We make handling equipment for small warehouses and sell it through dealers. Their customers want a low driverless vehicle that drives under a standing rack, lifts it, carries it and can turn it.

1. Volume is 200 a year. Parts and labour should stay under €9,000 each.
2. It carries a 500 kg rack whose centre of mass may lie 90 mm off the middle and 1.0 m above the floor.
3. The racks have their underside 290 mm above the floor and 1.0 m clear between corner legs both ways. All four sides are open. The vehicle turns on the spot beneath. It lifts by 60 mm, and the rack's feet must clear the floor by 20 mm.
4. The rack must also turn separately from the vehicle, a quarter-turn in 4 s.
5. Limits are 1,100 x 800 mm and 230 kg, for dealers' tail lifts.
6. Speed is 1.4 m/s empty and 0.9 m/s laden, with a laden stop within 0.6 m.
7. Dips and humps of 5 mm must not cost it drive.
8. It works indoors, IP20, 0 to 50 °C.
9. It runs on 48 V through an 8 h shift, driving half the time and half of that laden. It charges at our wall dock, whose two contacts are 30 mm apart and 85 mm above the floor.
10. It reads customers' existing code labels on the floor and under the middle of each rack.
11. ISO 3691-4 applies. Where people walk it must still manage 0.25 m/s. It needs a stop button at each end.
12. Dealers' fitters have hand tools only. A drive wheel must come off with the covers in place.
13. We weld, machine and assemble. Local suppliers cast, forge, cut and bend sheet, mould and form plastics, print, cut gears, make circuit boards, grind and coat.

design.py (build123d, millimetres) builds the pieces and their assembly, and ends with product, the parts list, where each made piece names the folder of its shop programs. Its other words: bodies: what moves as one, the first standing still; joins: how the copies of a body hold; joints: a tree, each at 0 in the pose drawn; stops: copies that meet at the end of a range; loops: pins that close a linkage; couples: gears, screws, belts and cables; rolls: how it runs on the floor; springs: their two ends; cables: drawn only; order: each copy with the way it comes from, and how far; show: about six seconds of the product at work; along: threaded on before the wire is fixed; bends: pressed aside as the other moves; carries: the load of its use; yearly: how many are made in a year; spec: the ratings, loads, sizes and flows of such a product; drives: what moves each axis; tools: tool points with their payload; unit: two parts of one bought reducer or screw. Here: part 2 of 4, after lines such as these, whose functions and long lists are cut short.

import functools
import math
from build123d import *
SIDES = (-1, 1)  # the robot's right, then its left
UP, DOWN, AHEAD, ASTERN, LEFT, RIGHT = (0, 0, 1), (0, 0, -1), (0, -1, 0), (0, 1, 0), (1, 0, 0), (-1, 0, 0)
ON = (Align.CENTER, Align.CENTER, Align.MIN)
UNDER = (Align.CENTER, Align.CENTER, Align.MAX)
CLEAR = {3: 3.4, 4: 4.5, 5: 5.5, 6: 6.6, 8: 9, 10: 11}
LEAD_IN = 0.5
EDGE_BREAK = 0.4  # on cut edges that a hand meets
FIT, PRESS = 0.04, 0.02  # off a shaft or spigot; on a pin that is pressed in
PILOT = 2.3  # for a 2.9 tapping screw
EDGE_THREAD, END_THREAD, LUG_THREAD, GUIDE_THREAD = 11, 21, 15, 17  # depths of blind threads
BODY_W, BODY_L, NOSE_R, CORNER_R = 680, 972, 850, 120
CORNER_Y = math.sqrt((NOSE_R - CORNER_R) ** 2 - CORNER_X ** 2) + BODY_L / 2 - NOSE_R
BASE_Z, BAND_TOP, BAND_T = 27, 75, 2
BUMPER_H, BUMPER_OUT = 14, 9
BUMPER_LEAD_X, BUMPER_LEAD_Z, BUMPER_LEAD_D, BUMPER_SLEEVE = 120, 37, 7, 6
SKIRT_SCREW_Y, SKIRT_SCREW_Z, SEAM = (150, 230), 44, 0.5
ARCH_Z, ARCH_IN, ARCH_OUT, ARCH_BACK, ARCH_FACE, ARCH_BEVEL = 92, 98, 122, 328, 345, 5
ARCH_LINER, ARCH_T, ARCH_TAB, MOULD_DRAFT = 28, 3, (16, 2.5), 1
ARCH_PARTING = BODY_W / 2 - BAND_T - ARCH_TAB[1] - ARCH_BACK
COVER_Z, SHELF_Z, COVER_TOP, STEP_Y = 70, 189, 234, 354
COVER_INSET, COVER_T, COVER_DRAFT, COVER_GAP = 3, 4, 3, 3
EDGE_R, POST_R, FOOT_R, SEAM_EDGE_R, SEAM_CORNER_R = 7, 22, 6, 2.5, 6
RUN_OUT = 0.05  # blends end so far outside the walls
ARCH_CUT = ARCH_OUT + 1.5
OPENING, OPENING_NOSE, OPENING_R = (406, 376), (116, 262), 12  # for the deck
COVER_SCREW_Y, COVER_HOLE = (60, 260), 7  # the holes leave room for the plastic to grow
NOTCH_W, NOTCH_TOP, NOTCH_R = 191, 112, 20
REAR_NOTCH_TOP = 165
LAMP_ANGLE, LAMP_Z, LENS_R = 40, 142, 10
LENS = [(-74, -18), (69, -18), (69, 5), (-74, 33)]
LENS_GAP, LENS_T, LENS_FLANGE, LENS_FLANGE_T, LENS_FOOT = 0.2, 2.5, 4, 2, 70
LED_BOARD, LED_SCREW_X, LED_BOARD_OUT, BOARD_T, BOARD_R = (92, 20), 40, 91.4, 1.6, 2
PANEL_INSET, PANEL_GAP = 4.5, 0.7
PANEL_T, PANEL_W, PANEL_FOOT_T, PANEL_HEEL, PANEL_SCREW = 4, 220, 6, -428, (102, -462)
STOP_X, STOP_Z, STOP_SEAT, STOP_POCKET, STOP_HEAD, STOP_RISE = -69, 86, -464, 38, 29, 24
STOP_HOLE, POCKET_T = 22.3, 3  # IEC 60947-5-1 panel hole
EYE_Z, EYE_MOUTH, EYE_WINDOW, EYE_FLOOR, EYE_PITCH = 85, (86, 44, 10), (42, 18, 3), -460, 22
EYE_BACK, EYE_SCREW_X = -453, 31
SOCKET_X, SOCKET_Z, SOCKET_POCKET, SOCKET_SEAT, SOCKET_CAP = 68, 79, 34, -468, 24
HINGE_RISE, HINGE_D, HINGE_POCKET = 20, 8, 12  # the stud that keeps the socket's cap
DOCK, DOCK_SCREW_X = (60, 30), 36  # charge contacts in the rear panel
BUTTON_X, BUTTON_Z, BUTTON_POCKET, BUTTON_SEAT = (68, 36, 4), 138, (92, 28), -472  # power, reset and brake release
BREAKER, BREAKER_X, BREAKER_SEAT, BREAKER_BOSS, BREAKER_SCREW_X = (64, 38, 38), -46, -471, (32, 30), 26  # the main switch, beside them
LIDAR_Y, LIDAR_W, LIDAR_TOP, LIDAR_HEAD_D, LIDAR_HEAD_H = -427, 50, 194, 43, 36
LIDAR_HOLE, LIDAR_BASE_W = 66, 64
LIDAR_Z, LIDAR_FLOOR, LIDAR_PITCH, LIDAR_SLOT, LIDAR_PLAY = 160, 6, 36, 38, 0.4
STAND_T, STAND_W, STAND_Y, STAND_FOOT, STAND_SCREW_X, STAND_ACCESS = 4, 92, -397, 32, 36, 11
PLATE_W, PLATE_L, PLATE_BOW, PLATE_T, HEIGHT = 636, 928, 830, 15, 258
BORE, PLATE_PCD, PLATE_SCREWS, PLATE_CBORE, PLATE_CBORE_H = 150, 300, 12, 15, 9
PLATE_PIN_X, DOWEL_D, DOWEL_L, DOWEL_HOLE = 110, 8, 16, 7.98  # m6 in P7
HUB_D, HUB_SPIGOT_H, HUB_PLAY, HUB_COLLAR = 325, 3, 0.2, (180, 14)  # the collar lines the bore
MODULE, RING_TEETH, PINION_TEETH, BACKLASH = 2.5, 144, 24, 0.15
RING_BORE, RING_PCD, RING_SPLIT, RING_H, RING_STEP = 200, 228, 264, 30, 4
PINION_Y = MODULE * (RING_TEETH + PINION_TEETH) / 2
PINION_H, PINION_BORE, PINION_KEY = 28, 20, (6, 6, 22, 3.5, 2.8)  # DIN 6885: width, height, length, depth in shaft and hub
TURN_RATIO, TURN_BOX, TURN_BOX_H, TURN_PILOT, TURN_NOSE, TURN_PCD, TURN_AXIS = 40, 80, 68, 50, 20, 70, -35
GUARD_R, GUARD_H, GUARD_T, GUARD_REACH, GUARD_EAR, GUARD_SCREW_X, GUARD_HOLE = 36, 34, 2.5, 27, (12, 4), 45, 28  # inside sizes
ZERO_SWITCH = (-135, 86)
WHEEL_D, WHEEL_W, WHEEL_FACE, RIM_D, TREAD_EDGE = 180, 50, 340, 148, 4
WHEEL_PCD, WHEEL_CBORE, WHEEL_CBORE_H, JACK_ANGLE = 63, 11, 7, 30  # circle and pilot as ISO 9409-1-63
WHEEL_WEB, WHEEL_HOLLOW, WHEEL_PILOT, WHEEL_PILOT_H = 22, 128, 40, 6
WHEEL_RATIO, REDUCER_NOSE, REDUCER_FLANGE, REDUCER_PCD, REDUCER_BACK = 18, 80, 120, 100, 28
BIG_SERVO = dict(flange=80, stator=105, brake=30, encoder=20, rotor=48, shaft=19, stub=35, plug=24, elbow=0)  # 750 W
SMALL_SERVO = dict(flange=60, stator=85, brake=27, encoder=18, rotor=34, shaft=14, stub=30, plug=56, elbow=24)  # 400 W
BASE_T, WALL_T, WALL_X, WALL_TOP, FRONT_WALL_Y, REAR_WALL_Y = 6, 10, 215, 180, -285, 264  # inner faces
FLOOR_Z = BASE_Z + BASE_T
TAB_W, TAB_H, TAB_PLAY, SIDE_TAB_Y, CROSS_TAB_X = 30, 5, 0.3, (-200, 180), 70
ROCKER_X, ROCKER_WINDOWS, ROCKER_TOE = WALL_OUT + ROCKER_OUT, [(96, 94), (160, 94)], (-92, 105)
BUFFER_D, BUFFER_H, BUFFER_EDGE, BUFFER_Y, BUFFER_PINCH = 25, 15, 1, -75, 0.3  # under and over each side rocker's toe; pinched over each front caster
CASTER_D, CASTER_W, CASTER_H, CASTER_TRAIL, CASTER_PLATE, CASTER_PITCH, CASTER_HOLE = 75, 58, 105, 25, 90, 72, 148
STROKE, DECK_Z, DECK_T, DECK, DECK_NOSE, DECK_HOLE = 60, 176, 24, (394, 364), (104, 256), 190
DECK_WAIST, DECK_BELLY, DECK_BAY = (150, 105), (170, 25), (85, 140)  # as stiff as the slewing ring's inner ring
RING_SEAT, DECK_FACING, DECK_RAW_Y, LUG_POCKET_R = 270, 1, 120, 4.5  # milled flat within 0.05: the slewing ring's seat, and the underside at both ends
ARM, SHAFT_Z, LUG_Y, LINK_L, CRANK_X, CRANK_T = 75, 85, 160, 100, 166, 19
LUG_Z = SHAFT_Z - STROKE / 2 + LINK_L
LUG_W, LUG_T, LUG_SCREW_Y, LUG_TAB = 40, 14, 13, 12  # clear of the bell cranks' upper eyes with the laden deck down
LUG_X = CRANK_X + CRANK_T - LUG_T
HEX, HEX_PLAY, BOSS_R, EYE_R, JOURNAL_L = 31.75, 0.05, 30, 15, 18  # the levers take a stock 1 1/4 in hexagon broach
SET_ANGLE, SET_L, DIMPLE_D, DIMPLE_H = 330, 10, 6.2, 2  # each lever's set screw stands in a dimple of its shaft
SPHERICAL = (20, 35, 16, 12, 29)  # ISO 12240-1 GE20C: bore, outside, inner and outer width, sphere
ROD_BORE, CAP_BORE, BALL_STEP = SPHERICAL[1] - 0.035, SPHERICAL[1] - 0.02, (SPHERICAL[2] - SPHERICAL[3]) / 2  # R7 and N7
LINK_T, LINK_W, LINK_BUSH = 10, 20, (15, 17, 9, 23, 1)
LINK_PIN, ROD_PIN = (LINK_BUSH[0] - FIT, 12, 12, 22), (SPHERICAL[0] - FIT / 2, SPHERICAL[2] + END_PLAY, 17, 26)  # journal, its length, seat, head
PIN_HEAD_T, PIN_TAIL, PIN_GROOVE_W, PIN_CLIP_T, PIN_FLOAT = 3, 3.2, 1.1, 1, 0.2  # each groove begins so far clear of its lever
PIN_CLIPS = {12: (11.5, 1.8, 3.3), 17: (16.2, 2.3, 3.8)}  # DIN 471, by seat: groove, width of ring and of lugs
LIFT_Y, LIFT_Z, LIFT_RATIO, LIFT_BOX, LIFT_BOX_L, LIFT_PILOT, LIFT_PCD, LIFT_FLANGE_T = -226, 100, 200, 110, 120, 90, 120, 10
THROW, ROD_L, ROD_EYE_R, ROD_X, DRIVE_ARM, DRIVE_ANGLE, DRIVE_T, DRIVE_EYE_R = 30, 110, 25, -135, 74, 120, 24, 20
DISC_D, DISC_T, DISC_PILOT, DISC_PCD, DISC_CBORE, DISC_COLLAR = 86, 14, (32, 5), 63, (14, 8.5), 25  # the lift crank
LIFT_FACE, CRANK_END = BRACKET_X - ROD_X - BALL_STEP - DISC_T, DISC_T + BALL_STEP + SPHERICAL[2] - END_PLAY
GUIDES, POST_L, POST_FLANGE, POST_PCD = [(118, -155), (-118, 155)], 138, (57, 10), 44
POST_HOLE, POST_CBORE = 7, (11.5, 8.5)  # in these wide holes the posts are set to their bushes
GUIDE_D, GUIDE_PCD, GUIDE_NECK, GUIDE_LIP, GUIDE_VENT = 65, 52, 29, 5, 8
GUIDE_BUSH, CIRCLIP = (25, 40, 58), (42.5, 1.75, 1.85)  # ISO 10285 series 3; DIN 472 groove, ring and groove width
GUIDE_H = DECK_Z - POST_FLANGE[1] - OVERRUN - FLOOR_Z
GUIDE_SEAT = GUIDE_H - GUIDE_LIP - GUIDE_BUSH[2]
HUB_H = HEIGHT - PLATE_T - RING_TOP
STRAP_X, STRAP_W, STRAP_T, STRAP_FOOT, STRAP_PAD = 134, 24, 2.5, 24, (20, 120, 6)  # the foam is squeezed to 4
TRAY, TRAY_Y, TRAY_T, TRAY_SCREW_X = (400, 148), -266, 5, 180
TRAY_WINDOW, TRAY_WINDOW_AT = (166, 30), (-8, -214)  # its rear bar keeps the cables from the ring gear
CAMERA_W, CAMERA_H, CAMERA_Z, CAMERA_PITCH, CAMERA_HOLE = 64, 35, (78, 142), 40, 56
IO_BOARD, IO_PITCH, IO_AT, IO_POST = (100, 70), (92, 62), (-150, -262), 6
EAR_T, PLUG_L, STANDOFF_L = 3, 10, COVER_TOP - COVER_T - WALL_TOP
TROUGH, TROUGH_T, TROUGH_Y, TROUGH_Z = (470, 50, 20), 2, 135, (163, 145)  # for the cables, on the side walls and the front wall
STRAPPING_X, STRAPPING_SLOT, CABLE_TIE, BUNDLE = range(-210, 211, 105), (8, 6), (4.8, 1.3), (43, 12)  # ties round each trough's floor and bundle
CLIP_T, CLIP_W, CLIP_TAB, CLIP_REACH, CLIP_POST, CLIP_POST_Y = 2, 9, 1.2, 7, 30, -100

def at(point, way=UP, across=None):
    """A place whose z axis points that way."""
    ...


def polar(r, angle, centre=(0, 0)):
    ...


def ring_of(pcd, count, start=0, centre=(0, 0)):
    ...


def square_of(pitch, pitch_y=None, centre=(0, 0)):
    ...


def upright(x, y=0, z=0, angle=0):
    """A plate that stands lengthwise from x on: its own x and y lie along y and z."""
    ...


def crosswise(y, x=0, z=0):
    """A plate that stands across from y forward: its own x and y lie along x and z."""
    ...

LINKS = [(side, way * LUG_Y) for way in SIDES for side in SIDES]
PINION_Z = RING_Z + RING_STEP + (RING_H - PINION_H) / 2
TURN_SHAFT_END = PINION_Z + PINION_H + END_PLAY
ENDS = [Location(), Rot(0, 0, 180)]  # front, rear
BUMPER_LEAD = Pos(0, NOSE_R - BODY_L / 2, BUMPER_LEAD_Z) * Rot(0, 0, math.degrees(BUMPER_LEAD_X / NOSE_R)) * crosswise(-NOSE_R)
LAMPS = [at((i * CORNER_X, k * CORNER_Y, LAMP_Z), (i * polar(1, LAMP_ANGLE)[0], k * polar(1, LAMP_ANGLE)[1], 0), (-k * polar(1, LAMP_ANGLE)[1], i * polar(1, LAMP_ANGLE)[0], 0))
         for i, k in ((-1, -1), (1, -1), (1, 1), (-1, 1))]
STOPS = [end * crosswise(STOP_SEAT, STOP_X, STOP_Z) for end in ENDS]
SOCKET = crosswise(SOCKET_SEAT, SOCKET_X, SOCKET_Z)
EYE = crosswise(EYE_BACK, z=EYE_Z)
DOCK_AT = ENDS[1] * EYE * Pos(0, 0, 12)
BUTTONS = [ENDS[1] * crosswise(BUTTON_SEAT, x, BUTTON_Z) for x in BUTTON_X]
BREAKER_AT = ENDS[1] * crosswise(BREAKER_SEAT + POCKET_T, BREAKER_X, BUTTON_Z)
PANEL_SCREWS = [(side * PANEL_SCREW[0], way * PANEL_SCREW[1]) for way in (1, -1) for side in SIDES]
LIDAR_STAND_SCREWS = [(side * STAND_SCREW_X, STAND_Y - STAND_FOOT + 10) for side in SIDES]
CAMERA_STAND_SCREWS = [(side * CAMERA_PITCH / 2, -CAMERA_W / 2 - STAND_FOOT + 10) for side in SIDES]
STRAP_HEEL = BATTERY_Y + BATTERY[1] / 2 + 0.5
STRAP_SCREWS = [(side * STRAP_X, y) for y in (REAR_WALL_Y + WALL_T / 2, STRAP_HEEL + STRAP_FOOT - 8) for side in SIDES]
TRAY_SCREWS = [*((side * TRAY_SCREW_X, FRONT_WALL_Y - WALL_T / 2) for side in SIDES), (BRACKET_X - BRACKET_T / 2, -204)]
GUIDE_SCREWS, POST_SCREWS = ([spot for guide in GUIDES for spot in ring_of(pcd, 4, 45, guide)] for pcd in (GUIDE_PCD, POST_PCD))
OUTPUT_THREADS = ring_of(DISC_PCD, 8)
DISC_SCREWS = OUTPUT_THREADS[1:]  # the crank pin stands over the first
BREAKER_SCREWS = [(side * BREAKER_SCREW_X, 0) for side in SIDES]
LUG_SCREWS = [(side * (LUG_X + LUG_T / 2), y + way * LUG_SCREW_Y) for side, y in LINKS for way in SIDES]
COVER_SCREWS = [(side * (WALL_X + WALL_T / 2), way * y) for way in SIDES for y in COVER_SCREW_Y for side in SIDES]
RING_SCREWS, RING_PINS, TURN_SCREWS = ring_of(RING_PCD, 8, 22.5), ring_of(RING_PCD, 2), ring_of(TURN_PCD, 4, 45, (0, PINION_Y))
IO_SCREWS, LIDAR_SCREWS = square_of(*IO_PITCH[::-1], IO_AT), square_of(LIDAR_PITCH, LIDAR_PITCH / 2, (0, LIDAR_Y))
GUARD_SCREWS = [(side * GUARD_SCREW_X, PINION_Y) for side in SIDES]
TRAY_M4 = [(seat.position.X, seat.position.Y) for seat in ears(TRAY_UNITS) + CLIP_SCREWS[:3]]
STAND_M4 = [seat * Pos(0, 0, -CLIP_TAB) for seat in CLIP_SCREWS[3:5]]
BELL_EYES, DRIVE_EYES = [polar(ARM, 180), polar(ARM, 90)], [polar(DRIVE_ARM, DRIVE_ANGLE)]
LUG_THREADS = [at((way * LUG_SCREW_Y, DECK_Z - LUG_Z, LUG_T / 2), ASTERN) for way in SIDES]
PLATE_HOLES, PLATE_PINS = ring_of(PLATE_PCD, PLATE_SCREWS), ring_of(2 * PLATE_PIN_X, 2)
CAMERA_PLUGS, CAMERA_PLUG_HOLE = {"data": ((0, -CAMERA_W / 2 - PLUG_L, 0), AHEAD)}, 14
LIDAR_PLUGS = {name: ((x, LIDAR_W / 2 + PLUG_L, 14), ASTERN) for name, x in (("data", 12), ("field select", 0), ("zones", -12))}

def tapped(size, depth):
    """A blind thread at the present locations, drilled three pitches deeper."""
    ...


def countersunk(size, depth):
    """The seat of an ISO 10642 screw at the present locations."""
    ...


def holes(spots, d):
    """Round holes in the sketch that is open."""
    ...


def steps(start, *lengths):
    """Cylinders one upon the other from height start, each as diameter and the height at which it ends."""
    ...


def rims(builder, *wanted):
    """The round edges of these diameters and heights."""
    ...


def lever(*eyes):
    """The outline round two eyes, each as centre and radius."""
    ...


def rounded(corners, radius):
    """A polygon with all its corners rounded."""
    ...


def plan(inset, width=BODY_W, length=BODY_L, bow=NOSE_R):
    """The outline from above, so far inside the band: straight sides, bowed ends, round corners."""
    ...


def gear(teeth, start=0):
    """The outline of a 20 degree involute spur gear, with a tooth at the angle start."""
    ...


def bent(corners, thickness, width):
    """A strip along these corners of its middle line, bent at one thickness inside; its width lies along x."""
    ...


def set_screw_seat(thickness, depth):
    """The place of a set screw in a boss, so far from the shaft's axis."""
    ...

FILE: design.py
def hexagon_lever(thickness, eyes, eye_r, seat):
    """A lever on a rock shaft: a hexagon bore with a set screw, and a reamed eye at each arm's end."""
    with BuildPart() as arm:
        with BuildSketch() as outline:
            for eye in eyes:
                add(lever(((0, 0), BOSS_R), (eye, eye_r)))
            if len(eyes) > 1:
                fillet(outline.vertices().sort_by_distance(polar(BOSS_R, 135))[0], 10)
            RegularPolygon(HEX / 2, 6, major_radius=False, mode=Mode.SUBTRACT)
            holes(eyes, seat)
        extrude(amount=thickness)
        with Locations(set_screw_seat(thickness, 0)):
            Cylinder(3, BOSS_R + 1, align=ON, mode=Mode.SUBTRACT)
    return arm.part


def make_bell_crank():
    return hexagon_lever(CRANK_T, BELL_EYES, EYE_R, LINK_PIN[2])


def make_drive_arm():
    return hexagon_lever(DRIVE_T, DRIVE_EYES, DRIVE_EYE_R, ROD_PIN[2])


def lever_pin(grip, journal, length, seat, head):
    """A headed pin that is pressed through a lever so thick, up to its shoulder at z = 0, and takes a circlip behind it."""
    groove = -grip - PIN_FLOAT
    with BuildPart() as pin:
        steps(-grip - PIN_TAIL, (seat + PRESS, groove - PIN_GROOVE_W), (PIN_CLIPS[seat][0], groove), (seat + PRESS, 0), (journal, length), (head, length + PIN_HEAD_T))
        chamfer(rims(pin, (seat + PRESS, -grip - PIN_TAIL), (journal, 0)), LEAD_IN)
    return pin.part


def make_link_pin():
    return lever_pin(CRANK_T, *LINK_PIN)


def make_lug_pin():
    return lever_pin(LUG_T, *LINK_PIN)


def make_rod_pin():
    return lever_pin(DRIVE_T, *ROD_PIN)


def make_lift_crank():
    """A disc on the reducer's output flange at z = 0, in one piece with its pin."""
    with BuildPart() as crank:
        steps(-DISC_PILOT[1], (DISC_PILOT[0] - FIT, 0), (DISC_D, DISC_T))
        with Locations((THROW, 0)):
            steps(DISC_T, (DISC_COLLAR, DISC_T + BALL_STEP), (ROD_PIN[0], CRANK_END))
        chamfer(rims(crank, (DISC_PILOT[0] - FIT, -DISC_PILOT[1]), (DISC_D, 0), (ROD_PIN[0], CRANK_END)), LEAD_IN)
        with Locations((THROW, 0, CRANK_END)):
            tapped(10, END_THREAD)
        with Locations(*[(*spot, DISC_T) for spot in DISC_SCREWS]):
            CounterBoreHole(CLEAR[8] / 2, DISC_CBORE[0] / 2, DISC_CBORE[1])
    return crank.part


def two_eyes(length, eye_r, bore, width, thickness=LINK_T):
    """A flat link with a bored eye at each end."""
    with BuildPart() as link:
        with BuildSketch() as outline:
            with Locations((0, 0), (length, 0)):
                Circle(eye_r)
            Rectangle(length, width, align=(Align.MIN, Align.CENTER))
            fillet([v for v in outline.vertices() if abs(abs(v.Y) - width / 2) < 0.01], 10)
            holes([(0, 0), (length, 0)], bore)
        extrude(amount=thickness)
        chamfer(rims(link, (bore, thickness)), LEAD_IN)
    return link.part


def make_connecting_rod():
    return two_eyes(ROD_L, ROD_EYE_R, ROD_BORE, LINK_W + 6, SPHERICAL[3])


def make_tie():
    return two_eyes(2 * LUG_Y, EYE_R, LINK_BUSH[1], LINK_W)


def make_lift_link():
    return two_eyes(LINK_L, EYE_R, LINK_BUSH[1], LINK_W)


def make_deck_lug():
    rise = DECK_Z - LUG_Z
    with BuildPart() as lug:
        with BuildSketch() as outline:
            with Locations((0, rise)):
                Rectangle(LUG_W, rise + EYE_R, align=(Align.CENTER, Align.MAX))
            fillet(outline.vertices().group_by(Axis.Y)[0], EYE_R)
            with Locations((0, rise)):
                Rectangle(LUG_TAB, TAB_H, align=(Align.CENTER, Align.MIN))  # finds its pocket in the deck
            chamfer(outline.vertices().group_by(Axis.Y)[-1], TAB_H / 2)
            holes([(0, 0)], LINK_PIN[2])
        extrude(amount=LUG_T)
        with Locations(*LUG_THREADS):
            tapped(6, LUG_THREAD)
    return lug.part


def lug_pockets():
    """The pockets under the deck that take the lugs' tabs."""
    with BuildSketch() as pockets:
        with Locations(*[(side * (LUG_X + LUG_T / 2), y) for side, y in LINKS]):
            RectangleRounded(LUG_T + 2 * (TAB_PLAY + LUG_POCKET_R), LUG_TAB + TAB_PLAY, LUG_POCKET_R)
    return pockets.sketch


def make_deck():
    x, y = DECK[0] / 2, DECK[1] / 2
    half = [(DECK_BAY[0] - 20, -DECK_BAY[1]), (DECK_BAY[0] + 10, -y), (x, -y), (x, -DECK_WAIST[1] - 25), (DECK_WAIST[0], -DECK_WAIST[1]),
            (DECK_BELLY[0], -DECK_BELLY[1]), DECK_BELLY, DECK_WAIST, (x, DECK_WAIST[1] + 25), (x, y), (DECK_NOSE[0] / 2, y), (DECK_NOSE[0] / 2, DECK_NOSE[1])]
    with BuildPart() as deck:
        with BuildSketch(Plane.XY.offset(-DECK_FACING)):
            add(rounded([*half, *((-u, v) for u, v in half[::-1])], 12))
            holes([(0, 0)], DECK_HOLE)
            holes([(0, PINION_Y)], TURN_PILOT)
            holes(LUG_SCREWS, CLEAR[6])
            holes(RING_SCREWS, 8)
            holes(RING_PINS, DOWEL_HOLE)
            holes([ZERO_SWITCH], 8)  # M8 x 1
        extrude(amount=DECK_FACING + DECK_T)
        with Locations(*[(0, way * (DECK_RAW_Y + y / 2)) for way in SIDES]):
            Box(2 * DECK[0], y, DECK_T, align=UNDER, mode=Mode.SUBTRACT)  # seats of lugs, posts and reducer
        chamfer(rims(deck, (TURN_PILOT, 0)), LEAD_IN)
        with Locations((0, 0, DECK_T)):
            Hole(RING_SEAT / 2, DECK_FACING)
        extrude(lug_pockets(), amount=TAB_H + 1, dir=UP, mode=Mode.SUBTRACT)
        with Locations(*[(*spot, DECK_T) for spot in GUARD_SCREWS]):
            tapped(4, EDGE_THREAD)
        with Locations(*[(*spot, DECK_T) for spot in TURN_SCREWS]):
            countersunk(6, DECK_T)
        with Locations(*[(*spot, DECK_T) for spot in POST_SCREWS]):
            CounterBoreHole(POST_HOLE / 2, POST_CBORE[0] / 2, POST_CBORE[1])
    return deck.part


def make_guide_post():
    journal, (flange, thickness) = GUIDE_BUSH[0] - FIT, POST_FLANGE
    with BuildPart() as post:
        steps(-POST_L, (journal, -thickness), (flange, 0))
        chamfer(rims(post, (journal, -POST_L), (journal, -thickness)), 2 * LEAD_IN)
        with Locations(*ring_of(POST_PCD, 4, 45)):
            Hole(3)
    return post.part


def make_guide_housing():
    with BuildPart() as housing:
        steps(0, (GUIDE_D, GUIDE_H))
        Hole(GUIDE_NECK / 2)
        with Locations((0, 0, GUIDE_SEAT)):
            Cylinder(GUIDE_BUSH[1] / 2, GUIDE_H, align=ON, mode=Mode.SUBTRACT)
        with Locations((0, 0, GUIDE_SEAT + GUIDE_BUSH[2])):
            Cylinder(CIRCLIP[0] / 2, CIRCLIP[2], align=ON, mode=Mode.SUBTRACT)
        chamfer(rims(housing, (GUIDE_BUSH[1], GUIDE_H), (GUIDE_D, GUIDE_H)), LEAD_IN)
        with Locations(*[at(spot, DOWN) for spot in ring_of(GUIDE_PCD, 4, 45)]):
            tapped(6, GUIDE_THREAD)
    return housing.part


# Turntable

def make_pinion():
    with BuildPart() as pinion:
        with BuildSketch():
            add(gear(PINION_TEETH))
            Circle(PINION_BORE / 2, mode=Mode.SUBTRACT)
            Rectangle(PINION_BORE / 2 + PINION_KEY[4], PINION_KEY[0], align=(Align.MIN, Align.CENTER), mode=Mode.SUBTRACT)  # DIN 6885 keyway
        extrude(amount=PINION_H)
    return pinion.part


def make_pinion_guard():
    """A hood over the pinion, open only toward the ring gear."""
    with BuildPart() as guard:
        with BuildSketch():
            RectangleRounded(2 * GUARD_SCREW_X + GUARD_EAR[0], GUARD_EAR[0], 3)
            holes([(x, 0) for x, y in GUARD_SCREWS], CLEAR[4])
        extrude(amount=GUARD_EAR[1])
        for wall, mode in ((GUARD_T, Mode.ADD), (0, Mode.SUBTRACT)):
            with BuildSketch():
                with Locations((0, -GUARD_R)):
                    SlotCenterToCenter(2 * GUARD_R, 2 * (GUARD_R + wall), rotation=90)
            extrude(amount=GUARD_H + wall, mode=mode)
        fillet(guard.edges().group_by(Axis.Z)[-1], GUARD_T)
        Hole(GUARD_HOLE / 2)  # the pinion's washer runs in it
        split(bisect_by=Plane.XZ.offset(GUARD_REACH), keep=Keep.BOTTOM)
    return guard.part


def make_plate_hub():
    spigot = RING_SPLIT - HUB_PLAY
    with BuildPart() as hub:
        steps(-HUB_COLLAR[1], (HUB_COLLAR[0], -HUB_SPIGOT_H), (spigot, 0), (HUB_D, HUB_H))
        Hole(BORE / 2)
        chamfer(rims(hub, (spigot, -HUB_SPIGOT_H), (HUB_D, HUB_H), (BORE, HUB_H)), 2 * LEAD_IN)
        with Locations(*PLATE_HOLES):
            Hole(CLEAR[8] / 2)
        with Locations(*PLATE_PINS):
            Hole(DOWEL_HOLE / 2)
    return hub.part


def make_load_plate():
    with BuildPart() as plate:
        with BuildSketch():
            add(plan(0, PLATE_W, PLATE_L, PLATE_BOW))
            Circle(BORE / 2, mode=Mode.SUBTRACT)
        extrude(amount=PLATE_T)
        chamfer(plate.edges().filter_by(Plane.XY), LEAD_IN)
        with Locations(*[(*spot, PLATE_T) for spot in PLATE_HOLES]):
            CounterBoreHole(CLEAR[8] / 2, PLATE_CBORE / 2, PLATE_CBORE_H)
        chamfer(rims(plate, (PLATE_CBORE, PLATE_T)), EDGE_BREAK)
        with Locations(*PLATE_PINS):
            Cylinder(DOWEL_D / 2 + 0.1, DOWEL_L / 2, align=ON, mode=Mode.SUBTRACT)
    return plate.part


# Covers, lamps and trim

def drafted(inset, low, top):
    """The covers' leaning walls as a solid, so far inside their outer face."""
    with BuildPart() as solid:
        with BuildSketch(Plane.XY.offset(low)):
            add(plan(COVER_INSET + inset + (low - COVER_Z) * math.tan(math.radians(COVER_DRAFT))))
        extrude(amount=top - low, taper=COVER_DRAFT)
    return solid.part


@functools.cache
def cover_body(wall, low):
    """Both covers as one solid, so far inside their outer face: a shelf at each end, and a raised middle that is blended into it."""
    lean, shelf, sunk = math.tan(math.radians(COVER_DRAFT)), SHELF_Z - wall, 20
    side, step = BODY_W / 2 - COVER_INSET - wall - (shelf - COVER_Z) * lean, STEP_Y - wall * (1 - lean)
    with BuildPart() as body:
        add(drafted(wall - 3 * RUN_OUT, low, shelf))
        fillet(body.edges().group_by(Axis.Z)[-1], EDGE_R - wall)
        with BuildSketch(Plane.XY.offset(shelf - sunk)):
            RectangleRounded(2 * (side + RUN_OUT + sunk * lean), 2 * (step + sunk * lean), POST_R - wall * (1 - lean) + sunk * lean)
        extrude(amount=COVER_TOP - SHELF_Z + sunk, taper=COVER_DRAFT)
        fillet(body.edges(Select.NEW), FOOT_R + wall)
        fillet(body.edges().group_by(Axis.Z)[-1], EDGE_R - wall)
        add(drafted(wall, low, COVER_TOP + 1), mode=Mode.INTERSECT)
    return body.part


def lens_outline(grow, hand=1):
    """A lamp's window, seen square to its corner."""
    with BuildSketch() as outline:
        add(rounded([(hand * u, v) for u, v in LENS[::hand]], LENS_R))
        if grow:
            offset(amount=grow)
    return outline.sketch


def notch_outline(gap, top):
    """A cover's notch for its panel, seen from the front."""
    with BuildSketch() as outline:
        with Locations((0, top - gap)):
            Rectangle(NOTCH_W - 2 * gap, top - gap - FLOOR_Z, align=(Align.CENTER, Align.MAX))
        fillet(outline.vertices().group_by(Axis.Y)[-1], NOTCH_R - gap)
    return outline.sketch


def arch_outline():
    """The covers' notch for a wheel arch, and the seam that rises from it, seen from the side."""
    with BuildSketch() as outline:
        with Locations((0, ARCH_Z)):
            Circle(ARCH_CUT)
            Rectangle(2 * ARCH_CUT, ARCH_CUT, align=(Align.CENTER, Align.MAX))
            Rectangle(COVER_GAP, COVER_TOP, align=(Align.CENTER, Align.MIN))
        fillet(outline.vertices().group_by(Axis.Y)[-2], SEAM_CORNER_R)
    return outline.sketch


def opening_outline(nose):
    """Where the deck rises through a cover; nose: with room for the pinion."""
    with BuildSketch() as outline:
        Rectangle(*OPENING)
        if nose:
            Rectangle(*OPENING_NOSE, align=(Align.CENTER, Align.MAX))
        fillet(outline.vertices(), OPENING_R)
    return outline.sketch


def cover(front):
    with BuildPart() as shell:
        add(cover_body(0, COVER_Z))
        split(bisect_by=Plane.XZ.offset(COVER_GAP / 2))
        fillet(shell.faces().sort_by(Axis.Y)[-1].edges().sort_by(Axis.Z)[1:], SEAM_EDGE_R)
        add(cover_body(COVER_T, COVER_Z - 1), mode=Mode.SUBTRACT)
        extrude(Pos(0, 0, COVER_TOP + 1) * opening_outline(not front), amount=2 * COVER_T, dir=DOWN, mode=Mode.SUBTRACT)
        extrude(upright(0) * arch_outline(), amount=BODY_W, both=True, mode=Mode.SUBTRACT)
        extrude(crosswise(-BODY_L / 2) * notch_outline(0, NOTCH_TOP if front else REAR_NOTCH_TOP), amount=40, dir=ASTERN, mode=Mode.SUBTRACT)
        for lamp, hand in zip(LAMPS, (1, -1)):
            extrude(lamp * Pos(0, 0, CORNER_R) * lens_outline(0, hand), amount=60, both=True, mode=Mode.SUBTRACT)
        with Locations(*[(*spot, COVER_TOP) for spot in COVER_SCREWS[:4]]):
            Hole(COVER_HOLE / 2, 2 * COVER_T)
        if front:
            with BuildSketch(Plane.XY.offset(SHELF_Z)):
                with Locations((0, LIDAR_Y)):
                    RectangleRounded(LIDAR_HOLE, LIDAR_HOLE, 6)
            extrude(amount=2 * COVER_T, both=True, mode=Mode.SUBTRACT)
    return shell.part


def make_front_cover():
    return cover(True)


def make_rear_cover():
    return cover(False)


@functools.cache
def lens_skin(inset):
    """The cover's corner as a solid, so far inside its outer face, as the right lens sees it."""
    return LAMPS[0].inverse() * drafted(inset, LAMP_Z - 60, LAMP_Z + 70)


def lens_plug(inset, depth):
    """The drafted body that fills a window, so far inside its edge and under the cover's face."""
    with BuildPart() as plug:
        extrude(Pos(0, 0, LENS_FOOT) * lens_outline(-inset), amount=CORNER_R - LENS_FOOT, dir=UP, taper=MOULD_DRAFT)
        add(lens_skin(depth), mode=Mode.INTERSECT)
        if depth:
            fillet(plug.edges(Select.NEW), depth / 3)
    return plug.part

@functools.cache
def make_right_lens():
    with BuildPart() as flange:
        extrude(lens_outline(LENS_FLANGE), amount=CORNER_R, dir=UP)
        add(lens_skin(COVER_T), mode=Mode.INTERSECT)
    with BuildPart() as lens:
        add(lens_plug(LENS_GAP, 0))
        add(flange.part)
        add(lens_skin(COVER_T + LENS_FLANGE_T), mode=Mode.SUBTRACT)
        add(lens_plug(LENS_GAP + LENS_T, LENS_T), mode=Mode.SUBTRACT)
        with Locations(*[(way * LED_SCREW_X, 0, LED_BOARD_OUT) for way in SIDES]):
            Cone(2.9, 3.05, 13.2, align=ON)  # bosses for the LED board
            Cone(PILOT / 2 + 0.05, PILOT / 2 - 0.05, 12, align=ON, mode=Mode.SUBTRACT)
    return lens.part


def make_left_lens():
    with BuildPart() as lens:
        add(mirror(make_right_lens(), about=Plane.YZ, mode=Mode.PRIVATE))
    return lens.part


def arch_ring(corners, wall):
    """A section turned about the arch's axis, and cut off so far above the base's underside, with draft."""
    foot, lean = BASE_Z - ARCH_Z + wall, math.tan(math.radians(MOULD_DRAFT))
    with BuildPart() as ring:
        with BuildSketch(Plane.XZ) as outline:
            Polygon(*corners, align=None)
            if wall:
                fillet([v for v in outline.vertices() if v.Y > 0], wall / 3)
        revolve(axis=Axis.Z)
        with BuildSketch(Plane.YZ):
            Polygon((-2 * ARCH_OUT, ARCH_PARTING - 50), (foot + (-50 if wall else 50) * lean, ARCH_PARTING - 50), (foot, ARCH_PARTING),
                    (foot + 50 * lean, ARCH_PARTING + 50), (-2 * ARCH_OUT, ARCH_PARTING + 50), align=None)
        extrude(amount=2 * ARCH_OUT, both=True, mode=Mode.SUBTRACT)
    return ring.part


def arch_hollow():
    inner, outer, roof, lean = ARCH_IN + ARCH_T, ARCH_OUT - ARCH_T, ARCH_FACE - ARCH_BACK - ARCH_T, math.tan(math.radians(MOULD_DRAFT))
    bevel = ARCH_BEVEL - 2
    return arch_ring([(inner, 0), (outer, 0), (outer - roof * lean, roof - bevel), (outer - bevel, roof), (inner + roof * lean, roof)], ARCH_T)


def make_wheel_arch():
    face, lean = ARCH_FACE - ARCH_BACK, math.tan(math.radians(MOULD_DRAFT))
    inside, outside = (lambda z: (ARCH_IN + abs(z - ARCH_PARTING) * lean, z)), (lambda z: (ARCH_OUT - abs(z - ARCH_PARTING) * lean, z))
    with BuildPart() as arch:
        add(arch_ring([inside(-ARCH_LINER), (ARCH_IN + ARCH_T - ARCH_LINER * lean, -ARCH_LINER), (ARCH_IN + ARCH_T, 0), outside(0), outside(ARCH_PARTING), outside(face - ARCH_BEVEL),
                       (ARCH_OUT - ARCH_BEVEL, face), (ARCH_IN + 1.5, face), inside(face - 1.5), inside(ARCH_PARTING)], 0))
        add(arch_hollow(), mode=Mode.SUBTRACT)
        with BuildSketch(Plane.XY.offset(ARCH_PARTING)):  # tabs, clamped behind the skirts
            with Locations((0, SKIRT_SCREW_Z - ARCH_Z)):
                RectangleRounded(2 * SKIRT_SCREW_Y[0] + ARCH_TAB[0], ARCH_TAB[0], 3)
            Circle(ARCH_OUT - ARCH_T / 2, mode=Mode.SUBTRACT)
            holes([(way * SKIRT_SCREW_Y[0], SKIRT_SCREW_Z - ARCH_Z) for way in SIDES], 6)
        extrude(amount=ARCH_TAB[1])
    return arch.part


def make_skirt():
    with BuildPart() as skirt:
        with BuildSketch():
            with Locations((0, BASE_Z)):
                Rectangle(CORNER_Y - SEAM, BAND_TOP - BASE_Z, align=Align.MIN)
            holes([(0, ARCH_Z)], 2 * (ARCH_OUT + SEAM))
            holes([(y, SKIRT_SCREW_Z) for y in SKIRT_SCREW_Y], CLEAR[5])
        extrude(amount=BAND_T)
    return skirt.part


def panel(top, pockets, cuts):
    """A panel that fills the notches of cover and band and stands on two braced feet, with the stop button's pocket and these others."""
    cheek = NOTCH_W / 2 - PANEL_GAP - PANEL_T
    with BuildPart() as shell:
        extrude(crosswise(-BODY_L / 2) * notch_outline(PANEL_GAP, top), amount=40, dir=ASTERN)
        with Locations((0, -BODY_L / 2, FLOOR_Z)):
            Box(PANEL_W, 80, COVER_Z - PANEL_GAP - FLOOR_Z, align=ON)
        extrude(plan(PANEL_INSET + PANEL_T), amount=top, dir=UP, mode=Mode.SUBTRACT)
        for side in SIDES:
            with Locations((side * (PANEL_W / 2 + cheek) / 2, (PANEL_HEEL - BODY_L / 2) / 2, FLOOR_Z)):
                Box(PANEL_W / 2 - cheek, PANEL_HEEL + BODY_L / 2, PANEL_FOOT_T, align=ON)
            with BuildSketch(Plane(upright(side * (cheek + PANEL_T / 2)))):  # takes the blow on the stop button
                Polygon((-BODY_L / 2, FLOOR_Z), (PANEL_HEEL, FLOOR_Z), (PANEL_HEEL, FLOOR_Z + 2 * PANEL_FOOT_T), (STOP_SEAT, STOP_Z), (STOP_SEAT, top - NOTCH_R), (-BODY_L / 2, top - NOTCH_R), align=None)
            extrude(amount=PANEL_T / 2, both=True)
        with Locations(crosswise(STOP_SEAT + POCKET_T, STOP_X, STOP_Z)):
            Cylinder(STOP_POCKET / 2 + POCKET_T, 30, align=ON)
        add(pockets)
        extrude(plan(PANEL_INSET), amount=top, dir=UP, mode=Mode.INTERSECT)
        with Locations(STOPS[0]):
            Cylinder(STOP_POCKET / 2, 30, align=ON, mode=Mode.SUBTRACT)
            Hole(STOP_HOLE / 2, POCKET_T)
        add(cuts, mode=Mode.SUBTRACT)
        with Locations(*[(*spot, FLOOR_Z) for spot in PANEL_SCREWS[:2]]):
            Hole(CLEAR[5] / 2, PANEL_FOOT_T)
    return shell.part


def flare(grow):
    """The depth camera's pocket, grown by a wall."""
    with BuildPart() as pocket:
        for y, (width, height, r) in ((EYE_FLOOR, EYE_WINDOW), (PANEL_INSET - BODY_L / 2, EYE_MOUTH)):
            with BuildSketch(Plane(crosswise(y, z=EYE_Z))):
                RectangleRounded(width + 2 * grow, height + 2 * grow, r + grow)
        loft()
    return pocket.part


def make_front_panel():
    with BuildPart() as pockets:
        add(flare(POCKET_T))
        with Locations(EYE):
            Box(2 * EYE_SCREW_X + 12, EYE_WINDOW[1] + 2 * POCKET_T, EYE_BACK - EYE_FLOOR, align=ON)
        with Locations(SOCKET * Pos(0, 0, -POCKET_T)):
            Box(SOCKET_POCKET + 2 * POCKET_T, SOCKET_POCKET + 2 * POCKET_T, 30, align=ON)
            with Locations((0, HINGE_RISE)):
                Cylinder(HINGE_POCKET / 2 + POCKET_T, 30, align=ON)
    with BuildPart() as cuts:
        add(flare(0))
        with BuildSketch(Plane(EYE)):
            RectangleRounded(*EYE_WINDOW)
            with Locations(*[(side * EYE_SCREW_X, 0) for side in SIDES]):
                Circle(PILOT / 2)
        extrude(amount=EYE_BACK - EYE_FLOOR)
        with Locations(SOCKET):
            Box(SOCKET_POCKET, SOCKET_POCKET, 30, align=ON)
            Cylinder(10.15, POCKET_T, align=UNDER)
            with Locations((0, HINGE_RISE)):
                Cylinder(HINGE_POCKET / 2, 30, align=ON)
    return panel(NOTCH_TOP, pockets.part, cuts.part)


def make_rear_panel():
    dock, breaker, well = ENDS[1] * DOCK_AT, ENDS[1] * BREAKER_AT, ENDS[1] * BUTTONS[1]
    with BuildPart() as pockets:
        with Locations(dock):
            Box(2 * DOCK_SCREW_X + 10, DOCK[1] + 2 * POCKET_T, 30, align=ON)
        with Locations(well * Pos(0, 0, -POCKET_T)):
            Box(BUTTON_POCKET[0] + 2 * POCKET_T, BUTTON_POCKET[1] + 2 * POCKET_T, 30, align=ON)
        with Locations(breaker):
            Box(BREAKER[0] + 2 * POCKET_T, BREAKER[1] + 2 * POCKET_T, 30, align=ON)
    with BuildPart() as cuts:
        with Locations(dock):
            Box(DOCK[0] + 0.6, DOCK[1] + 0.6, 30, align=ON)
            with Locations(*[(side * DOCK_SCREW_X, 0) for side in SIDES]):
                Cylinder(PILOT / 2, 9, align=ON)
        with Locations(well):
            Box(*BUTTON_POCKET, 30, align=ON)
        with Locations(*[ENDS[1] * button for button in BUTTONS]):
            Cylinder(8.15, POCKET_T, align=UNDER)
        with Locations(breaker * Pos(0, 0, POCKET_T)):
            Box(*BREAKER[:2], 30, align=ON)
            Box(BREAKER_BOSS[0] + 0.6, BREAKER_BOSS[1] + 0.6, POCKET_T, align=UNDER)
            with Locations(*BREAKER_SCREWS):
                Cylinder(CLEAR[3] / 2, POCKET_T, align=UNDER)
    return panel(REAR_NOTCH_TOP, pockets.part, cuts.part)


# Stands, tray and boards

def lidar_stand_line():
    """The middle line of the lidar's stand, as y and z."""
    y, low, high = STAND_Y - STAND_T / 2, FLOOR_Z + STAND_T / 2, LIDAR_Z - LIDAR_FLOOR - STAND_T / 2
    return [(STAND_Y - STAND_FOOT, low), (y, low), (y, high), (LIDAR_Y - LIDAR_BASE_W / 2, high)]


def lidar_stand_holes():
    """The lidar's screw holes in the top, and under them a way for the driver."""
    return [(CLEAR[4], LIDAR_SCREWS, LIDAR_Z - LIDAR_FLOOR), (STAND_ACCESS, LIDAR_SCREWS[2:], FLOOR_Z)]


def make_lidar_stand():
    with BuildPart() as stand:
        add(bent(lidar_stand_line(), STAND_T, STAND_W))
        for d, spots, z in [*lidar_stand_holes(), (4, LIDAR_STAND_SCREWS, FLOOR_Z)]:
            with Locations(*[(*spot, z) for spot in spots]):
                Hole(d / 2, STAND_T)
        with Locations(*STAND_M4):
            Hole(2, STAND_T)
    return stand.part


def make_lidar_base():
    height = SHELF_Z - LIDAR_Z + LIDAR_FLOOR
    with BuildPart() as base:
        with BuildSketch():
            RectangleRounded(LIDAR_BASE_W, LIDAR_BASE_W, 6)
            holes(square_of(LIDAR_PITCH, LIDAR_PITCH / 2), CLEAR[4])
        extrude(amount=height)
        with BuildSketch(Plane.XY.offset(LIDAR_FLOOR)):
            RectangleRounded(LIDAR_W + LIDAR_PLAY, LIDAR_W + LIDAR_PLAY, 5.5)
            Rectangle(LIDAR_SLOT, LIDAR_BASE_W, align=(Align.CENTER, Align.MIN))  # for the plugs
        extrude(amount=height, mode=Mode.SUBTRACT)
    return base.part


def camera_stand_line():
    y, low = -CAMERA_W / 2 - STAND_T / 2, FLOOR_Z + STAND_T / 2
    return [(-CAMERA_W / 2 - STAND_FOOT, low), (y, low), (y, CAMERA_Z[1] + 16)]


def make_camera_stand():
    with BuildPart() as stand:
        add(bent(camera_stand_line(), STAND_T, CAMERA_W))
        with Locations(*[(*spot, FLOOR_Z) for spot in CAMERA_STAND_SCREWS]):
            Hole(CLEAR[5] / 2, STAND_T)
        with Locations(*[crosswise(-CAMERA_W / 2, side * CAMERA_PITCH / 2, z) for z in CAMERA_Z for side in SIDES]):
            Hole(CLEAR[4] / 2, STAND_T)
        with Locations(*[crosswise(-CAMERA_W / 2, z=z) for z in CAMERA_Z]):
            Hole(CAMERA_PLUG_HOLE / 2, STAND_T)
    return stand.part


def battery_strap_line():
    y, low, high = STRAP_HEEL + STRAP_T / 2, FLOOR_Z + STRAP_T / 2, WALL_TOP + STRAP_T / 2
    return [(STRAP_HEEL + STRAP_FOOT, low), (y, low), (y, high), (REAR_WALL_Y - 3, high)]


def make_battery_strap():
    with BuildPart() as strap:
        add(bent(battery_strap_line(), STRAP_T, STRAP_W))
        with Locations((0, STRAP_SCREWS[0][1], WALL_TOP), (0, STRAP_SCREWS[2][1], FLOOR_Z)):
            Hole(CLEAR[5] / 2, STRAP_T)
    return strap.part


def make_tray():
    with BuildPart() as tray:
        with BuildSketch():
            with Locations((0, TRAY_Y)):
                RectangleRounded(*TRAY, 10)
            with Locations((0, TRAY_Y - TRAY[1] / 2)):
                RectangleRounded(200, 60, 10, mode=Mode.SUBTRACT)  # cables drop here
            with Locations(TRAY_WINDOW_AT):
                RectangleRounded(*TRAY_WINDOW, 5, mode=Mode.SUBTRACT)
            holes(TRAY_SCREWS, CLEAR[5])
            holes(TRAY_M4, 4)
            holes(IO_SCREWS, 3)
        extrude(amount=TRAY_T)
    return tray.part


def board(size, screws):
    with BuildPart() as laminate:
        with BuildSketch():
            RectangleRounded(*size, BOARD_R)
            holes(screws, 3.2)
        extrude(amount=BOARD_T)
    return laminate.part


def make_led_board():
    return board(LED_BOARD, [(way * LED_SCREW_X, 0) for way in SIDES])


def make_io_board():
    return board(IO_BOARD, square_of(*IO_PITCH))


# Standard parts

def hexagon_socket(across, top, depth):
    with BuildSketch(Plane.XY.offset(top), mode=Mode.PRIVATE) as hexagon:
        RegularPolygon(across / 2, 6, major_radius=False)
    extrude(hexagon.sketch, amount=depth, dir=DOWN, mode=Mode.SUBTRACT)


@functools.cache
def make_cap_screw(size, length):
    head, key = {3: (5.5, 2.5), 4: (7, 3), 6: (10, 5), 8: (13, 6), 10: (16, 8)}[size]
    with BuildPart() as screw:  # ISO 4762
        steps(-length, (size, 0), (head, size))
        chamfer(rims(screw, (size, -length), (head, size)), 0.1 * size)
        hexagon_socket(key, size, 0.55 * size)
    return screw.part


@functools.cache
def make_button_screw(size, length):
    head, height, key = {3: (5.7, 1.65, 2), 5: (9.5, 2.75, 3), 8: (14, 4.4, 5)}[size]
    with BuildPart() as screw:  # ISO 7380
        with BuildSketch(Plane.XZ):
            with BuildLine():
                Polyline((0.2 * head, height), (0, height), (0, -length), (0.4 * size, -length), (size / 2, 0.1 * size - length), (size / 2, 0), (head / 2, 0), (head / 2, 0.15 * height))
                RadiusArc((0.2 * head, height), (head / 2, 0.15 * height), 0.55 * head)
            make_face()
        revolve(axis=Axis.Z)
        hexagon_socket(key, height, 0.6 * height)
    return screw.part


@functools.cache
def make_countersunk_screw(size, length):
    with BuildPart() as screw:  # ISO 10642
        steps(-length, (size, 0))
        Cone(size / 2, 1.12 * size, 0.62 * size, align=UNDER)
        chamfer(rims(screw, (size, -length)), 0.1 * size)
        hexagon_socket(size - 2, 0, 0.44 * size)
    return screw.part


def make_tapping_screw():
    with BuildPart() as screw:  # 2.9 x 9.5
        steps(-7.2, (2.9, 0), (5.5, 2.4))
        fillet(rims(screw, (5.5, 2.4)), 1)
        with Locations((0, 0, -7.2)):
            Cone(0.3, 1.45, 2.3, align=UNDER)
        with Locations((0, 0, 2.4)):
            for turn in (0, 90):
                Box(3, 0.7, 1.4, rotation=(0, 0, turn), align=UNDER, mode=Mode.SUBTRACT)
    return screw.part


def make_set_screw():
    with BuildPart() as screw:  # ISO 4026 M6 x 10
        steps(-SET_L, (6, 0))
        chamfer(rims(screw, (6, -SET_L)), 0.6)
        hexagon_socket(3, 0, 3)
    return screw.part


def make_washer(bore, outside, thickness):
    with BuildPart() as washer:  # ISO 7093
        steps(0, (outside, thickness))
        Hole(bore / 2)
    return washer.part


def make_dowel():
    with BuildPart() as dowel:  # ISO 2338
        steps(0, (DOWEL_D, DOWEL_L))
        chamfer(dowel.edges().filter_by(GeomType.CIRCLE), 0.8)
    return dowel.part


def make_pinion_key():
    width, height, length = PINION_KEY[:3]
    with BuildPart() as key:  # DIN 6885 A
        with BuildSketch():
            SlotOverall(length, width)
        extrude(amount=height)
    return key.part


def make_flanged_bush(bore, outside, length, flange, wall):
    with BuildPart() as bush:
        steps(wall - length, (outside, 0), (flange, wall))
        Hole(bore / 2)
        chamfer(rims(bush, (outside, wall - length), (bore, wall)), 0.3)
    return bush.part


def make_spherical_ring():
    bore, outside, wide, narrow, sphere = SPHERICAL
    with BuildPart() as ring:
        Cylinder(outside / 2, narrow)
        chamfer(ring.edges().filter_by(GeomType.CIRCLE), 0.3)
        Sphere(sphere / 2 + 0.02, mode=Mode.SUBTRACT)
    return ring.part


def make_spherical_ball():
    bore, outside, wide, narrow, sphere = SPHERICAL
    with BuildPart() as ball:
        Sphere(sphere / 2)
        Cylinder(sphere, wide, mode=Mode.INTERSECT)
        Hole(bore / 2)
    return ball.part


def make_guide_bush():
    bore, outside, length = GUIDE_BUSH
    with BuildPart() as bush:  # it rocks on the land round its middle
        steps(0, (outside - 0.6, length / 2 - 5), (outside, length / 2 + 5), (outside - 0.6, length))
        Hole(bore / 2)
        chamfer(rims(bush, (bore, 0), (bore, length)), LEAD_IN)
    return bush.part


def make_circlip():
    with BuildPart() as clip:  # DIN 472 40 x 1.75
        with BuildSketch():
            Circle(CIRCLIP[0] / 2)
            holes([(0, -0.8)], CIRCLIP[0] - 6.2)
            with Locations(*[(side * 6, -17.5) for side in SIDES]):
                Circle(2.6)
            Rectangle(7, CIRCLIP[0], align=(Align.CENTER, Align.MAX), mode=Mode.SUBTRACT)
            holes([(side * 6, -17.5) for side in SIDES], 2.5)
        extrude(amount=CIRCLIP[1])
    return clip.part


def make_pin_circlip(groove, width, lug):
    eyes = [polar((groove + lug) / 2, side * 22 - 90) for side in SIDES]
    with BuildPart() as clip:  # DIN 471
        with BuildSketch():
            with Locations((0, 0.2 * width)):
                Circle(groove / 2 + 0.8 * width)
            with Locations(*eyes):
                Circle(lug / 2 + 0.1)
            Circle(groove / 2, mode=Mode.SUBTRACT)
            Rectangle(2.4, groove, align=(Align.CENTER, Align.MAX), mode=Mode.SUBTRACT)
            holes(eyes, 1.7)
        extrude(amount=PIN_CLIP_T)
    return clip.part


def make_standoff(size, length, across, stud, depth):
    with BuildPart() as post:
        with BuildSketch():
            RegularPolygon(across / 2, 6, major_radius=False)
        extrude(amount=length)
        steps(-stud, (size, 0))
        with Locations((0, 0, length)):
            Cylinder(size / 2, depth, align=UNDER, mode=Mode.SUBTRACT)
    return post.part


def make_cable_clip(d):
    with BuildPart() as clip:  # DIN 3016; the cable runs along y
        with BuildSketch():
            with Locations((d + CLIP_REACH, 0)):
                Circle(CLIP_W / 2)
            Rectangle(d + CLIP_REACH, CLIP_W, align=(Align.MIN, Align.CENTER))
            holes([(d + CLIP_REACH, 0)], CLEAR[4])
        extrude(amount=CLIP_TAB)
        with BuildSketch(Plane.XZ):
            with Locations((0, d / 2 + CLIP_T)):
                Circle(d / 2 + CLIP_T)
            Rectangle(d / 2, CLIP_T, align=Align.MIN)
            holes([(0, d / 2 + CLIP_T)], d)
        extrude(amount=CLIP_W / 2, both=True)
    return clip.part


def make_cable_tie():
    (width, strap), height = CABLE_TIE, TROUGH_T + BUNDLE[1]
    with BuildPart() as loop:  # as it lies round a trough's floor and bundle
        with BuildSketch(Plane.YZ):
            with Locations((0, height / 2)):
                RectangleRounded(BUNDLE[0] + 2 * strap, height + 2 * strap, 2 + strap)
                RectangleRounded(BUNDLE[0], height, 2, mode=Mode.SUBTRACT)
        extrude(amount=width / 2, both=True)
        with Locations((0, 0, height)):
            Box(8, 8, 5.6, align=ON)  # ratchet head
    return loop.part


def make_buffer():
    with BuildPart() as buffer:
        steps(-BASE_T, (6, 0), (BUFFER_D, BUFFER_H))
        chamfer(rims(buffer, (BUFFER_D, BUFFER_H)), BUFFER_EDGE)
    return buffer.part


# Gearmotors: each motor lies behind its flange at z = 0, with its plug toward +y; their gears, bearings and seals are left out

def servo_block(servo, start, end):
    """A length of a motor's square body with its corners cut."""
    with BuildSketch(mode=Mode.PRIVATE) as outline:
        Rectangle(servo["flange"], servo["flange"])
        chamfer(outline.vertices(), servo["flange"] / 8)
    extrude(Pos(0, 0, start) * outline.sketch, amount=end - start, dir=UP)


def servo_plug(servo):
    """One plug for phases, brake and encoder: straight, or on an elbow that points backward."""
    return {"hybrid": ((0, servo["flange"] / 2 + 12, -servo["plug"] - servo["elbow"]), DOWN if servo["elbow"] else ASTERN)}


def plugs(sockets, d=11, length=PLUG_L + 1):
    """Keyed plugs in their sockets."""
    with Locations(*[at(point, way) for point, way in sockets.values()]):
        Cylinder(d / 2, length, align=UNDER)


def make_stator(servo):
    with BuildPart() as case:
        servo_block(servo, -servo["stator"], 0)
        with Locations(at((0, servo["flange"] / 2, -servo["plug"]), ASTERN)):
            Cylinder(10, 22 if servo["elbow"] else 12, align=ON)
        if servo["elbow"]:
            plugs(servo_plug(servo), 16, servo["elbow"])
        Hole(servo["shaft"] / 2 + 0.03)
        with Locations((0, 0, -servo["stator"] / 2)):
            Cylinder(servo["rotor"] / 2 + 0.5, servo["stator"] - 34, mode=Mode.SUBTRACT)
    return case.part


def make_rotor(servo):
    back = -servo["stator"]
    with BuildPart() as rotor:
        steps(back - servo["brake"] - 8, (6, back - servo["brake"] + 1), (servo["shaft"], back - 18), (servo["rotor"], back - 14),
              (servo["shaft"], back + 17.2), (servo["rotor"], -17.2), (servo["shaft"], servo["stub"]))  # encoder stub, brake disc, magnets, sun shaft
    return rotor.part


def make_brake(servo):
    back = -servo["stator"]
    with BuildPart() as brake:
        servo_block(servo, back - servo["brake"], back)
        Hole(servo["shaft"] / 2 + 0.5)
        with Locations((0, 0, back - 16)):
            Cylinder(servo["rotor"] / 2 + 1, 4.4, mode=Mode.SUBTRACT)
    return brake.part


def make_encoder(servo):
    back = -servo["stator"] - servo["brake"]
    with BuildPart() as encoder:
        servo_block(servo, back - servo["encoder"], back)
        chamfer(encoder.edges().group_by(Axis.Z)[0], 3)
        with Locations((0, 0, back)):
            Cylinder(3.5, 9, align=UNDER, mode=Mode.SUBTRACT)
    return encoder.part


def make_wheel_reducer():
    with BuildPart() as case:
        servo_block(BIG_SERVO, -REDUCER_BACK, -10)
        steps(-10, (REDUCER_FLANGE, 0), (REDUCER_NOSE - FIT, 45))
        chamfer(rims(case, (REDUCER_NOSE - FIT, 45)), 2 * LEAD_IN)
        Hole(BIG_SERVO["shaft"] / 2 + 1)
        for d, start, length in ((60.1, -16.2, 70), (70.1, 21.9, 14.2)):
            with Locations((0, 0, start)):
                Cylinder(d / 2, length, align=ON, mode=Mode.SUBTRACT)
        with Locations(*ring_of(REDUCER_PCD, 8, 22.5)):
            Cylinder(4, 10, align=UNDER, mode=Mode.SUBTRACT)
    return case.part


def make_wheel_flange():
    face = WHEEL_FACE - WHEEL_WEB - ROCKER_X
    with BuildPart() as output:
        steps(-16, (60, 22), (70, 36), (60, 46), (76, face), (WHEEL_PILOT - FIT, face + WHEEL_PILOT_H - 1))
        chamfer(rims(output, (WHEEL_PILOT - FIT, face + WHEEL_PILOT_H - 1)), LEAD_IN)
        with Locations((0, 0, BIG_SERVO["stub"] - REDUCER_BACK + 1)):
            Cylinder(BIG_SERVO["shaft"] / 2 + 0.5, 30, align=UNDER, mode=Mode.SUBTRACT)
        with Locations(*[(*spot, face) for spot in ring_of(WHEEL_PCD, 6)]):
            Cylinder(3, 13, align=UNDER, mode=Mode.SUBTRACT)
    return output.part


def make_lift_reducer():
    with BuildPart() as case:
        servo_block(SMALL_SERVO, -LIFT_BOX_L, 20 - LIFT_BOX_L)
        steps(20 - LIFT_BOX_L, (LIFT_BOX - 14, 0), (LIFT_PILOT - FIT, LIFT_FACE - 6))
        with BuildSketch():
            RectangleRounded(LIFT_BOX, LIFT_BOX, 12)
            holes(ring_of(LIFT_PCD, 4, 45), 8)
        extrude(amount=-LIFT_FLANGE_T)
        chamfer(rims(case, (LIFT_PILOT - FIT, LIFT_FACE - 6)), 2 * LEAD_IN)
        Hole(SMALL_SERVO["shaft"] / 2 + 1)
        for d, start, length in ((80.1, 23.9 - LIFT_BOX_L, LIFT_BOX_L), (88.1, -14.1, 12.2)):
            with Locations((0, 0, start)):
                Cylinder(d / 2, length, align=ON, mode=Mode.SUBTRACT)
    return case.part


def key_seat(bore, key, middle):
    """The place of a key on a shaft along z, on its +x side."""
    return at((bore / 2 - key[3], 0, middle), LEFT, UP)


def make_lift_output():
    with BuildPart() as output:
        steps(24 - LIFT_BOX_L, (72, -14), (88, -2), (80, LIFT_FACE))  # planet carriers, crossed roller bearing, flange
        with Locations((0, 0, SMALL_SERVO["stub"] - LIFT_BOX_L + 1)):
            Cylinder(SMALL_SERVO["shaft"] / 2 + 0.5, 30, align=UNDER, mode=Mode.SUBTRACT)
        with Locations((0, 0, LIFT_FACE)):
            Hole(DISC_PILOT[0] / 2, DISC_PILOT[1] + 1)
            with Locations(*OUTPUT_THREADS):
                Hole(4, 13)
    return output.part


def make_turn_reducer():
    with BuildPart() as case:
        with BuildSketch():
            RectangleRounded(TURN_BOX, TURN_BOX, 8)
        extrude(amount=-TURN_BOX_H)
        steps(0, (TURN_PILOT - FIT, TURN_NOSE))  # holds the outer bearing of the output shaft
        chamfer(rims(case, (TURN_PILOT - FIT, TURN_NOSE)), LEAD_IN)
        for d, start, length in ((18.1, -60.1, 40), (56.2, -27.1, 10.2), (25.1, -20, 20 + TURN_NOSE)):
            with Locations((0, 0, start)):
                Cylinder(d / 2, length, align=ON, mode=Mode.SUBTRACT)
        with Locations(at((0, 0, TURN_AXIS), AHEAD)):
            Cylinder(SMALL_SERVO["shaft"] / 2 + 0.5, TURN_BOX, align=ON, mode=Mode.SUBTRACT)
        with Locations(*ring_of(TURN_PCD, 4, 45)):
            Cylinder(3, 15, align=UNDER, mode=Mode.SUBTRACT)
    return case.part


def make_turn_output():
    seat, end = PINION_Z - DECK_Z, TURN_SHAFT_END - DECK_Z
    with BuildPart() as output:
        steps(-60, (18, -27), (56, -17), (25, seat), (PINION_BORE - FIT / 2, end))
        chamfer(rims(output, (PINION_BORE - FIT / 2, end)), LEAD_IN)
        with Locations(key_seat(PINION_BORE, PINION_KEY, seat + PINION_H / 2)):
            add(make_pinion_key(), mode=Mode.SUBTRACT)
        with Locations((0, 0, end)):
            Cylinder(4, 17, align=UNDER, mode=Mode.SUBTRACT)
    return output.part


def make_inner_ring():
    with BuildPart() as ring:
        steps(0, (RING_SPLIT - 1, RING_H))
        Hole(RING_BORE / 2)
        with Locations((0, 0, (RING_H + RING_STEP) / 2)):
            Torus(RING_SPLIT / 2, 7)
        with Locations(*[(*spot, RING_H) for spot in RING_SCREWS]):
            CounterBoreHole(CLEAR[8] / 2, 7, 9)
        with BuildSketch():  # a hole and a slot for the dowels
            with Locations(RING_PINS[0]):
                Circle(DOWEL_D / 2 + 0.01)
            with Locations(RING_PINS[1]):
                SlotCenterToCenter(2, DOWEL_D + 0.02)
        extrude(amount=DOWEL_L / 2, mode=Mode.SUBTRACT)
    return ring.part


def make_gear_ring():
    with BuildPart() as ring:
        with BuildSketch():
            add(gear(RING_TEETH, 180 / RING_TEETH))
            Circle(RING_SPLIT / 2, mode=Mode.SUBTRACT)
            holes(PLATE_HOLES, 8)
            holes([ZERO_SWITCH], 10)  # the mark that the zero switch finds
        extrude(amount=RING_H)
        with Locations((0, 0, (RING_H - RING_STEP) / 2)):
            Torus(RING_SPLIT / 2, 7.03, mode=Mode.SUBTRACT)
    return ring.part


# Casters

def make_caster_plate():
    with BuildPart() as plate:
        with BuildSketch(Plane.XY.offset(CASTER_H)):
            RectangleRounded(CASTER_PLATE, CASTER_PLATE, (CASTER_PLATE - CASTER_PITCH) / 2)
            holes(square_of(CASTER_PITCH), CLEAR[8])
        extrude(amount=-6)
        steps(CASTER_H - 23, (34, CASTER_H - 20), (20, CASTER_H - 15), (66, CASTER_H - 6))  # king pin and race
    return plate.part


def make_caster_fork():
    axle, top = (CASTER_TRAIL, CASTER_D / 2), CASTER_H - 15
    with BuildPart() as fork:
        extrude(upright(0) * lever((axle, 13), ((0, top - 24), 22)), amount=8, both=True)
        steps(top - 11, (64, top))
        for d, start, length in ((34.1, top - 8.05, 3.1), (20.1, top - 6, 6)):
            with Locations((0, 0, start)):
                Cylinder(d / 2, length, align=ON, mode=Mode.SUBTRACT)
        with Locations(upright(0, *axle)):
            Hole(6.03, 10)
    return fork.part


def make_caster_wheels():
    with BuildPart() as wheels:
        steps(-CASTER_W / 2, (CASTER_D, -9), (20, -8.1), (12, 8.1), (20, 9), (CASTER_D, CASTER_W / 2))
        fillet(rims(wheels, *((CASTER_D, side * z) for side in SIDES for z in (9, CASTER_W / 2))), 4)
        with Locations(*[at((0, 0, side * CASTER_W / 2), (0, 0, side)) for side in SIDES]):
            Cylinder(24, 3, align=UNDER, mode=Mode.SUBTRACT)
            Cylinder(10, 3, align=UNDER)
    return wheels.part


# Sensors, controls and power

def make_bumper():
    with BuildPart() as edge:
        with BuildSketch() as outline:
            add(plan(-BUMPER_OUT))
            with Locations((0, -CORNER_Y)):
                Rectangle(2 * BODY_W, BODY_L, align=(Align.CENTER, Align.MAX), mode=Mode.INTERSECT)
            fillet(outline.vertices().group_by(Axis.Y)[-1], BUMPER_OUT + 6)
        extrude(amount=BUMPER_H)
        fillet(edge.edges().filter_by(Plane.XY), BUMPER_H / 2 - 0.5)
        extrude(plan(0), amount=BUMPER_H, dir=UP, mode=Mode.SUBTRACT)
        with Locations(Pos(0, 0, -BASE_Z) * BUMPER_LEAD * Pos(0, 0, 1)):
            Cylinder(BUMPER_LEAD_D / 2 - 0.2, BUMPER_SLEEVE + 1, align=UNDER)  # rubber sleeve that takes its lead through the band
    return edge.part


def make_lidar_body():
    height = LIDAR_TOP - LIDAR_Z
    with BuildPart() as body:
        with BuildSketch():
            RectangleRounded(LIDAR_W, LIDAR_W, 6)
        extrude(amount=height)
        chamfer(body.edges().group_by(Axis.Z)[-1], 1)
        plugs(LIDAR_PLUGS, 10)
        with Locations(*square_of(LIDAR_PITCH, LIDAR_PITCH / 2)):
            Cylinder(2, 8, align=ON, mode=Mode.SUBTRACT)
        with Locations(*[(*spot, height) for spot in square_of(LIDAR_W - 10)]):
            Hole(1.5, 1)
    return body.part


def make_lidar_window():
    with BuildPart() as head:
        Cone(LIDAR_HEAD_D / 2, LIDAR_HEAD_D / 2 - 1.2, LIDAR_HEAD_H - 7, align=ON)
        steps(LIDAR_HEAD_H - 7, (LIDAR_HEAD_D, LIDAR_HEAD_H))
        fillet(rims(head, (LIDAR_HEAD_D, LIDAR_HEAD_H)), 2)
    return head.part
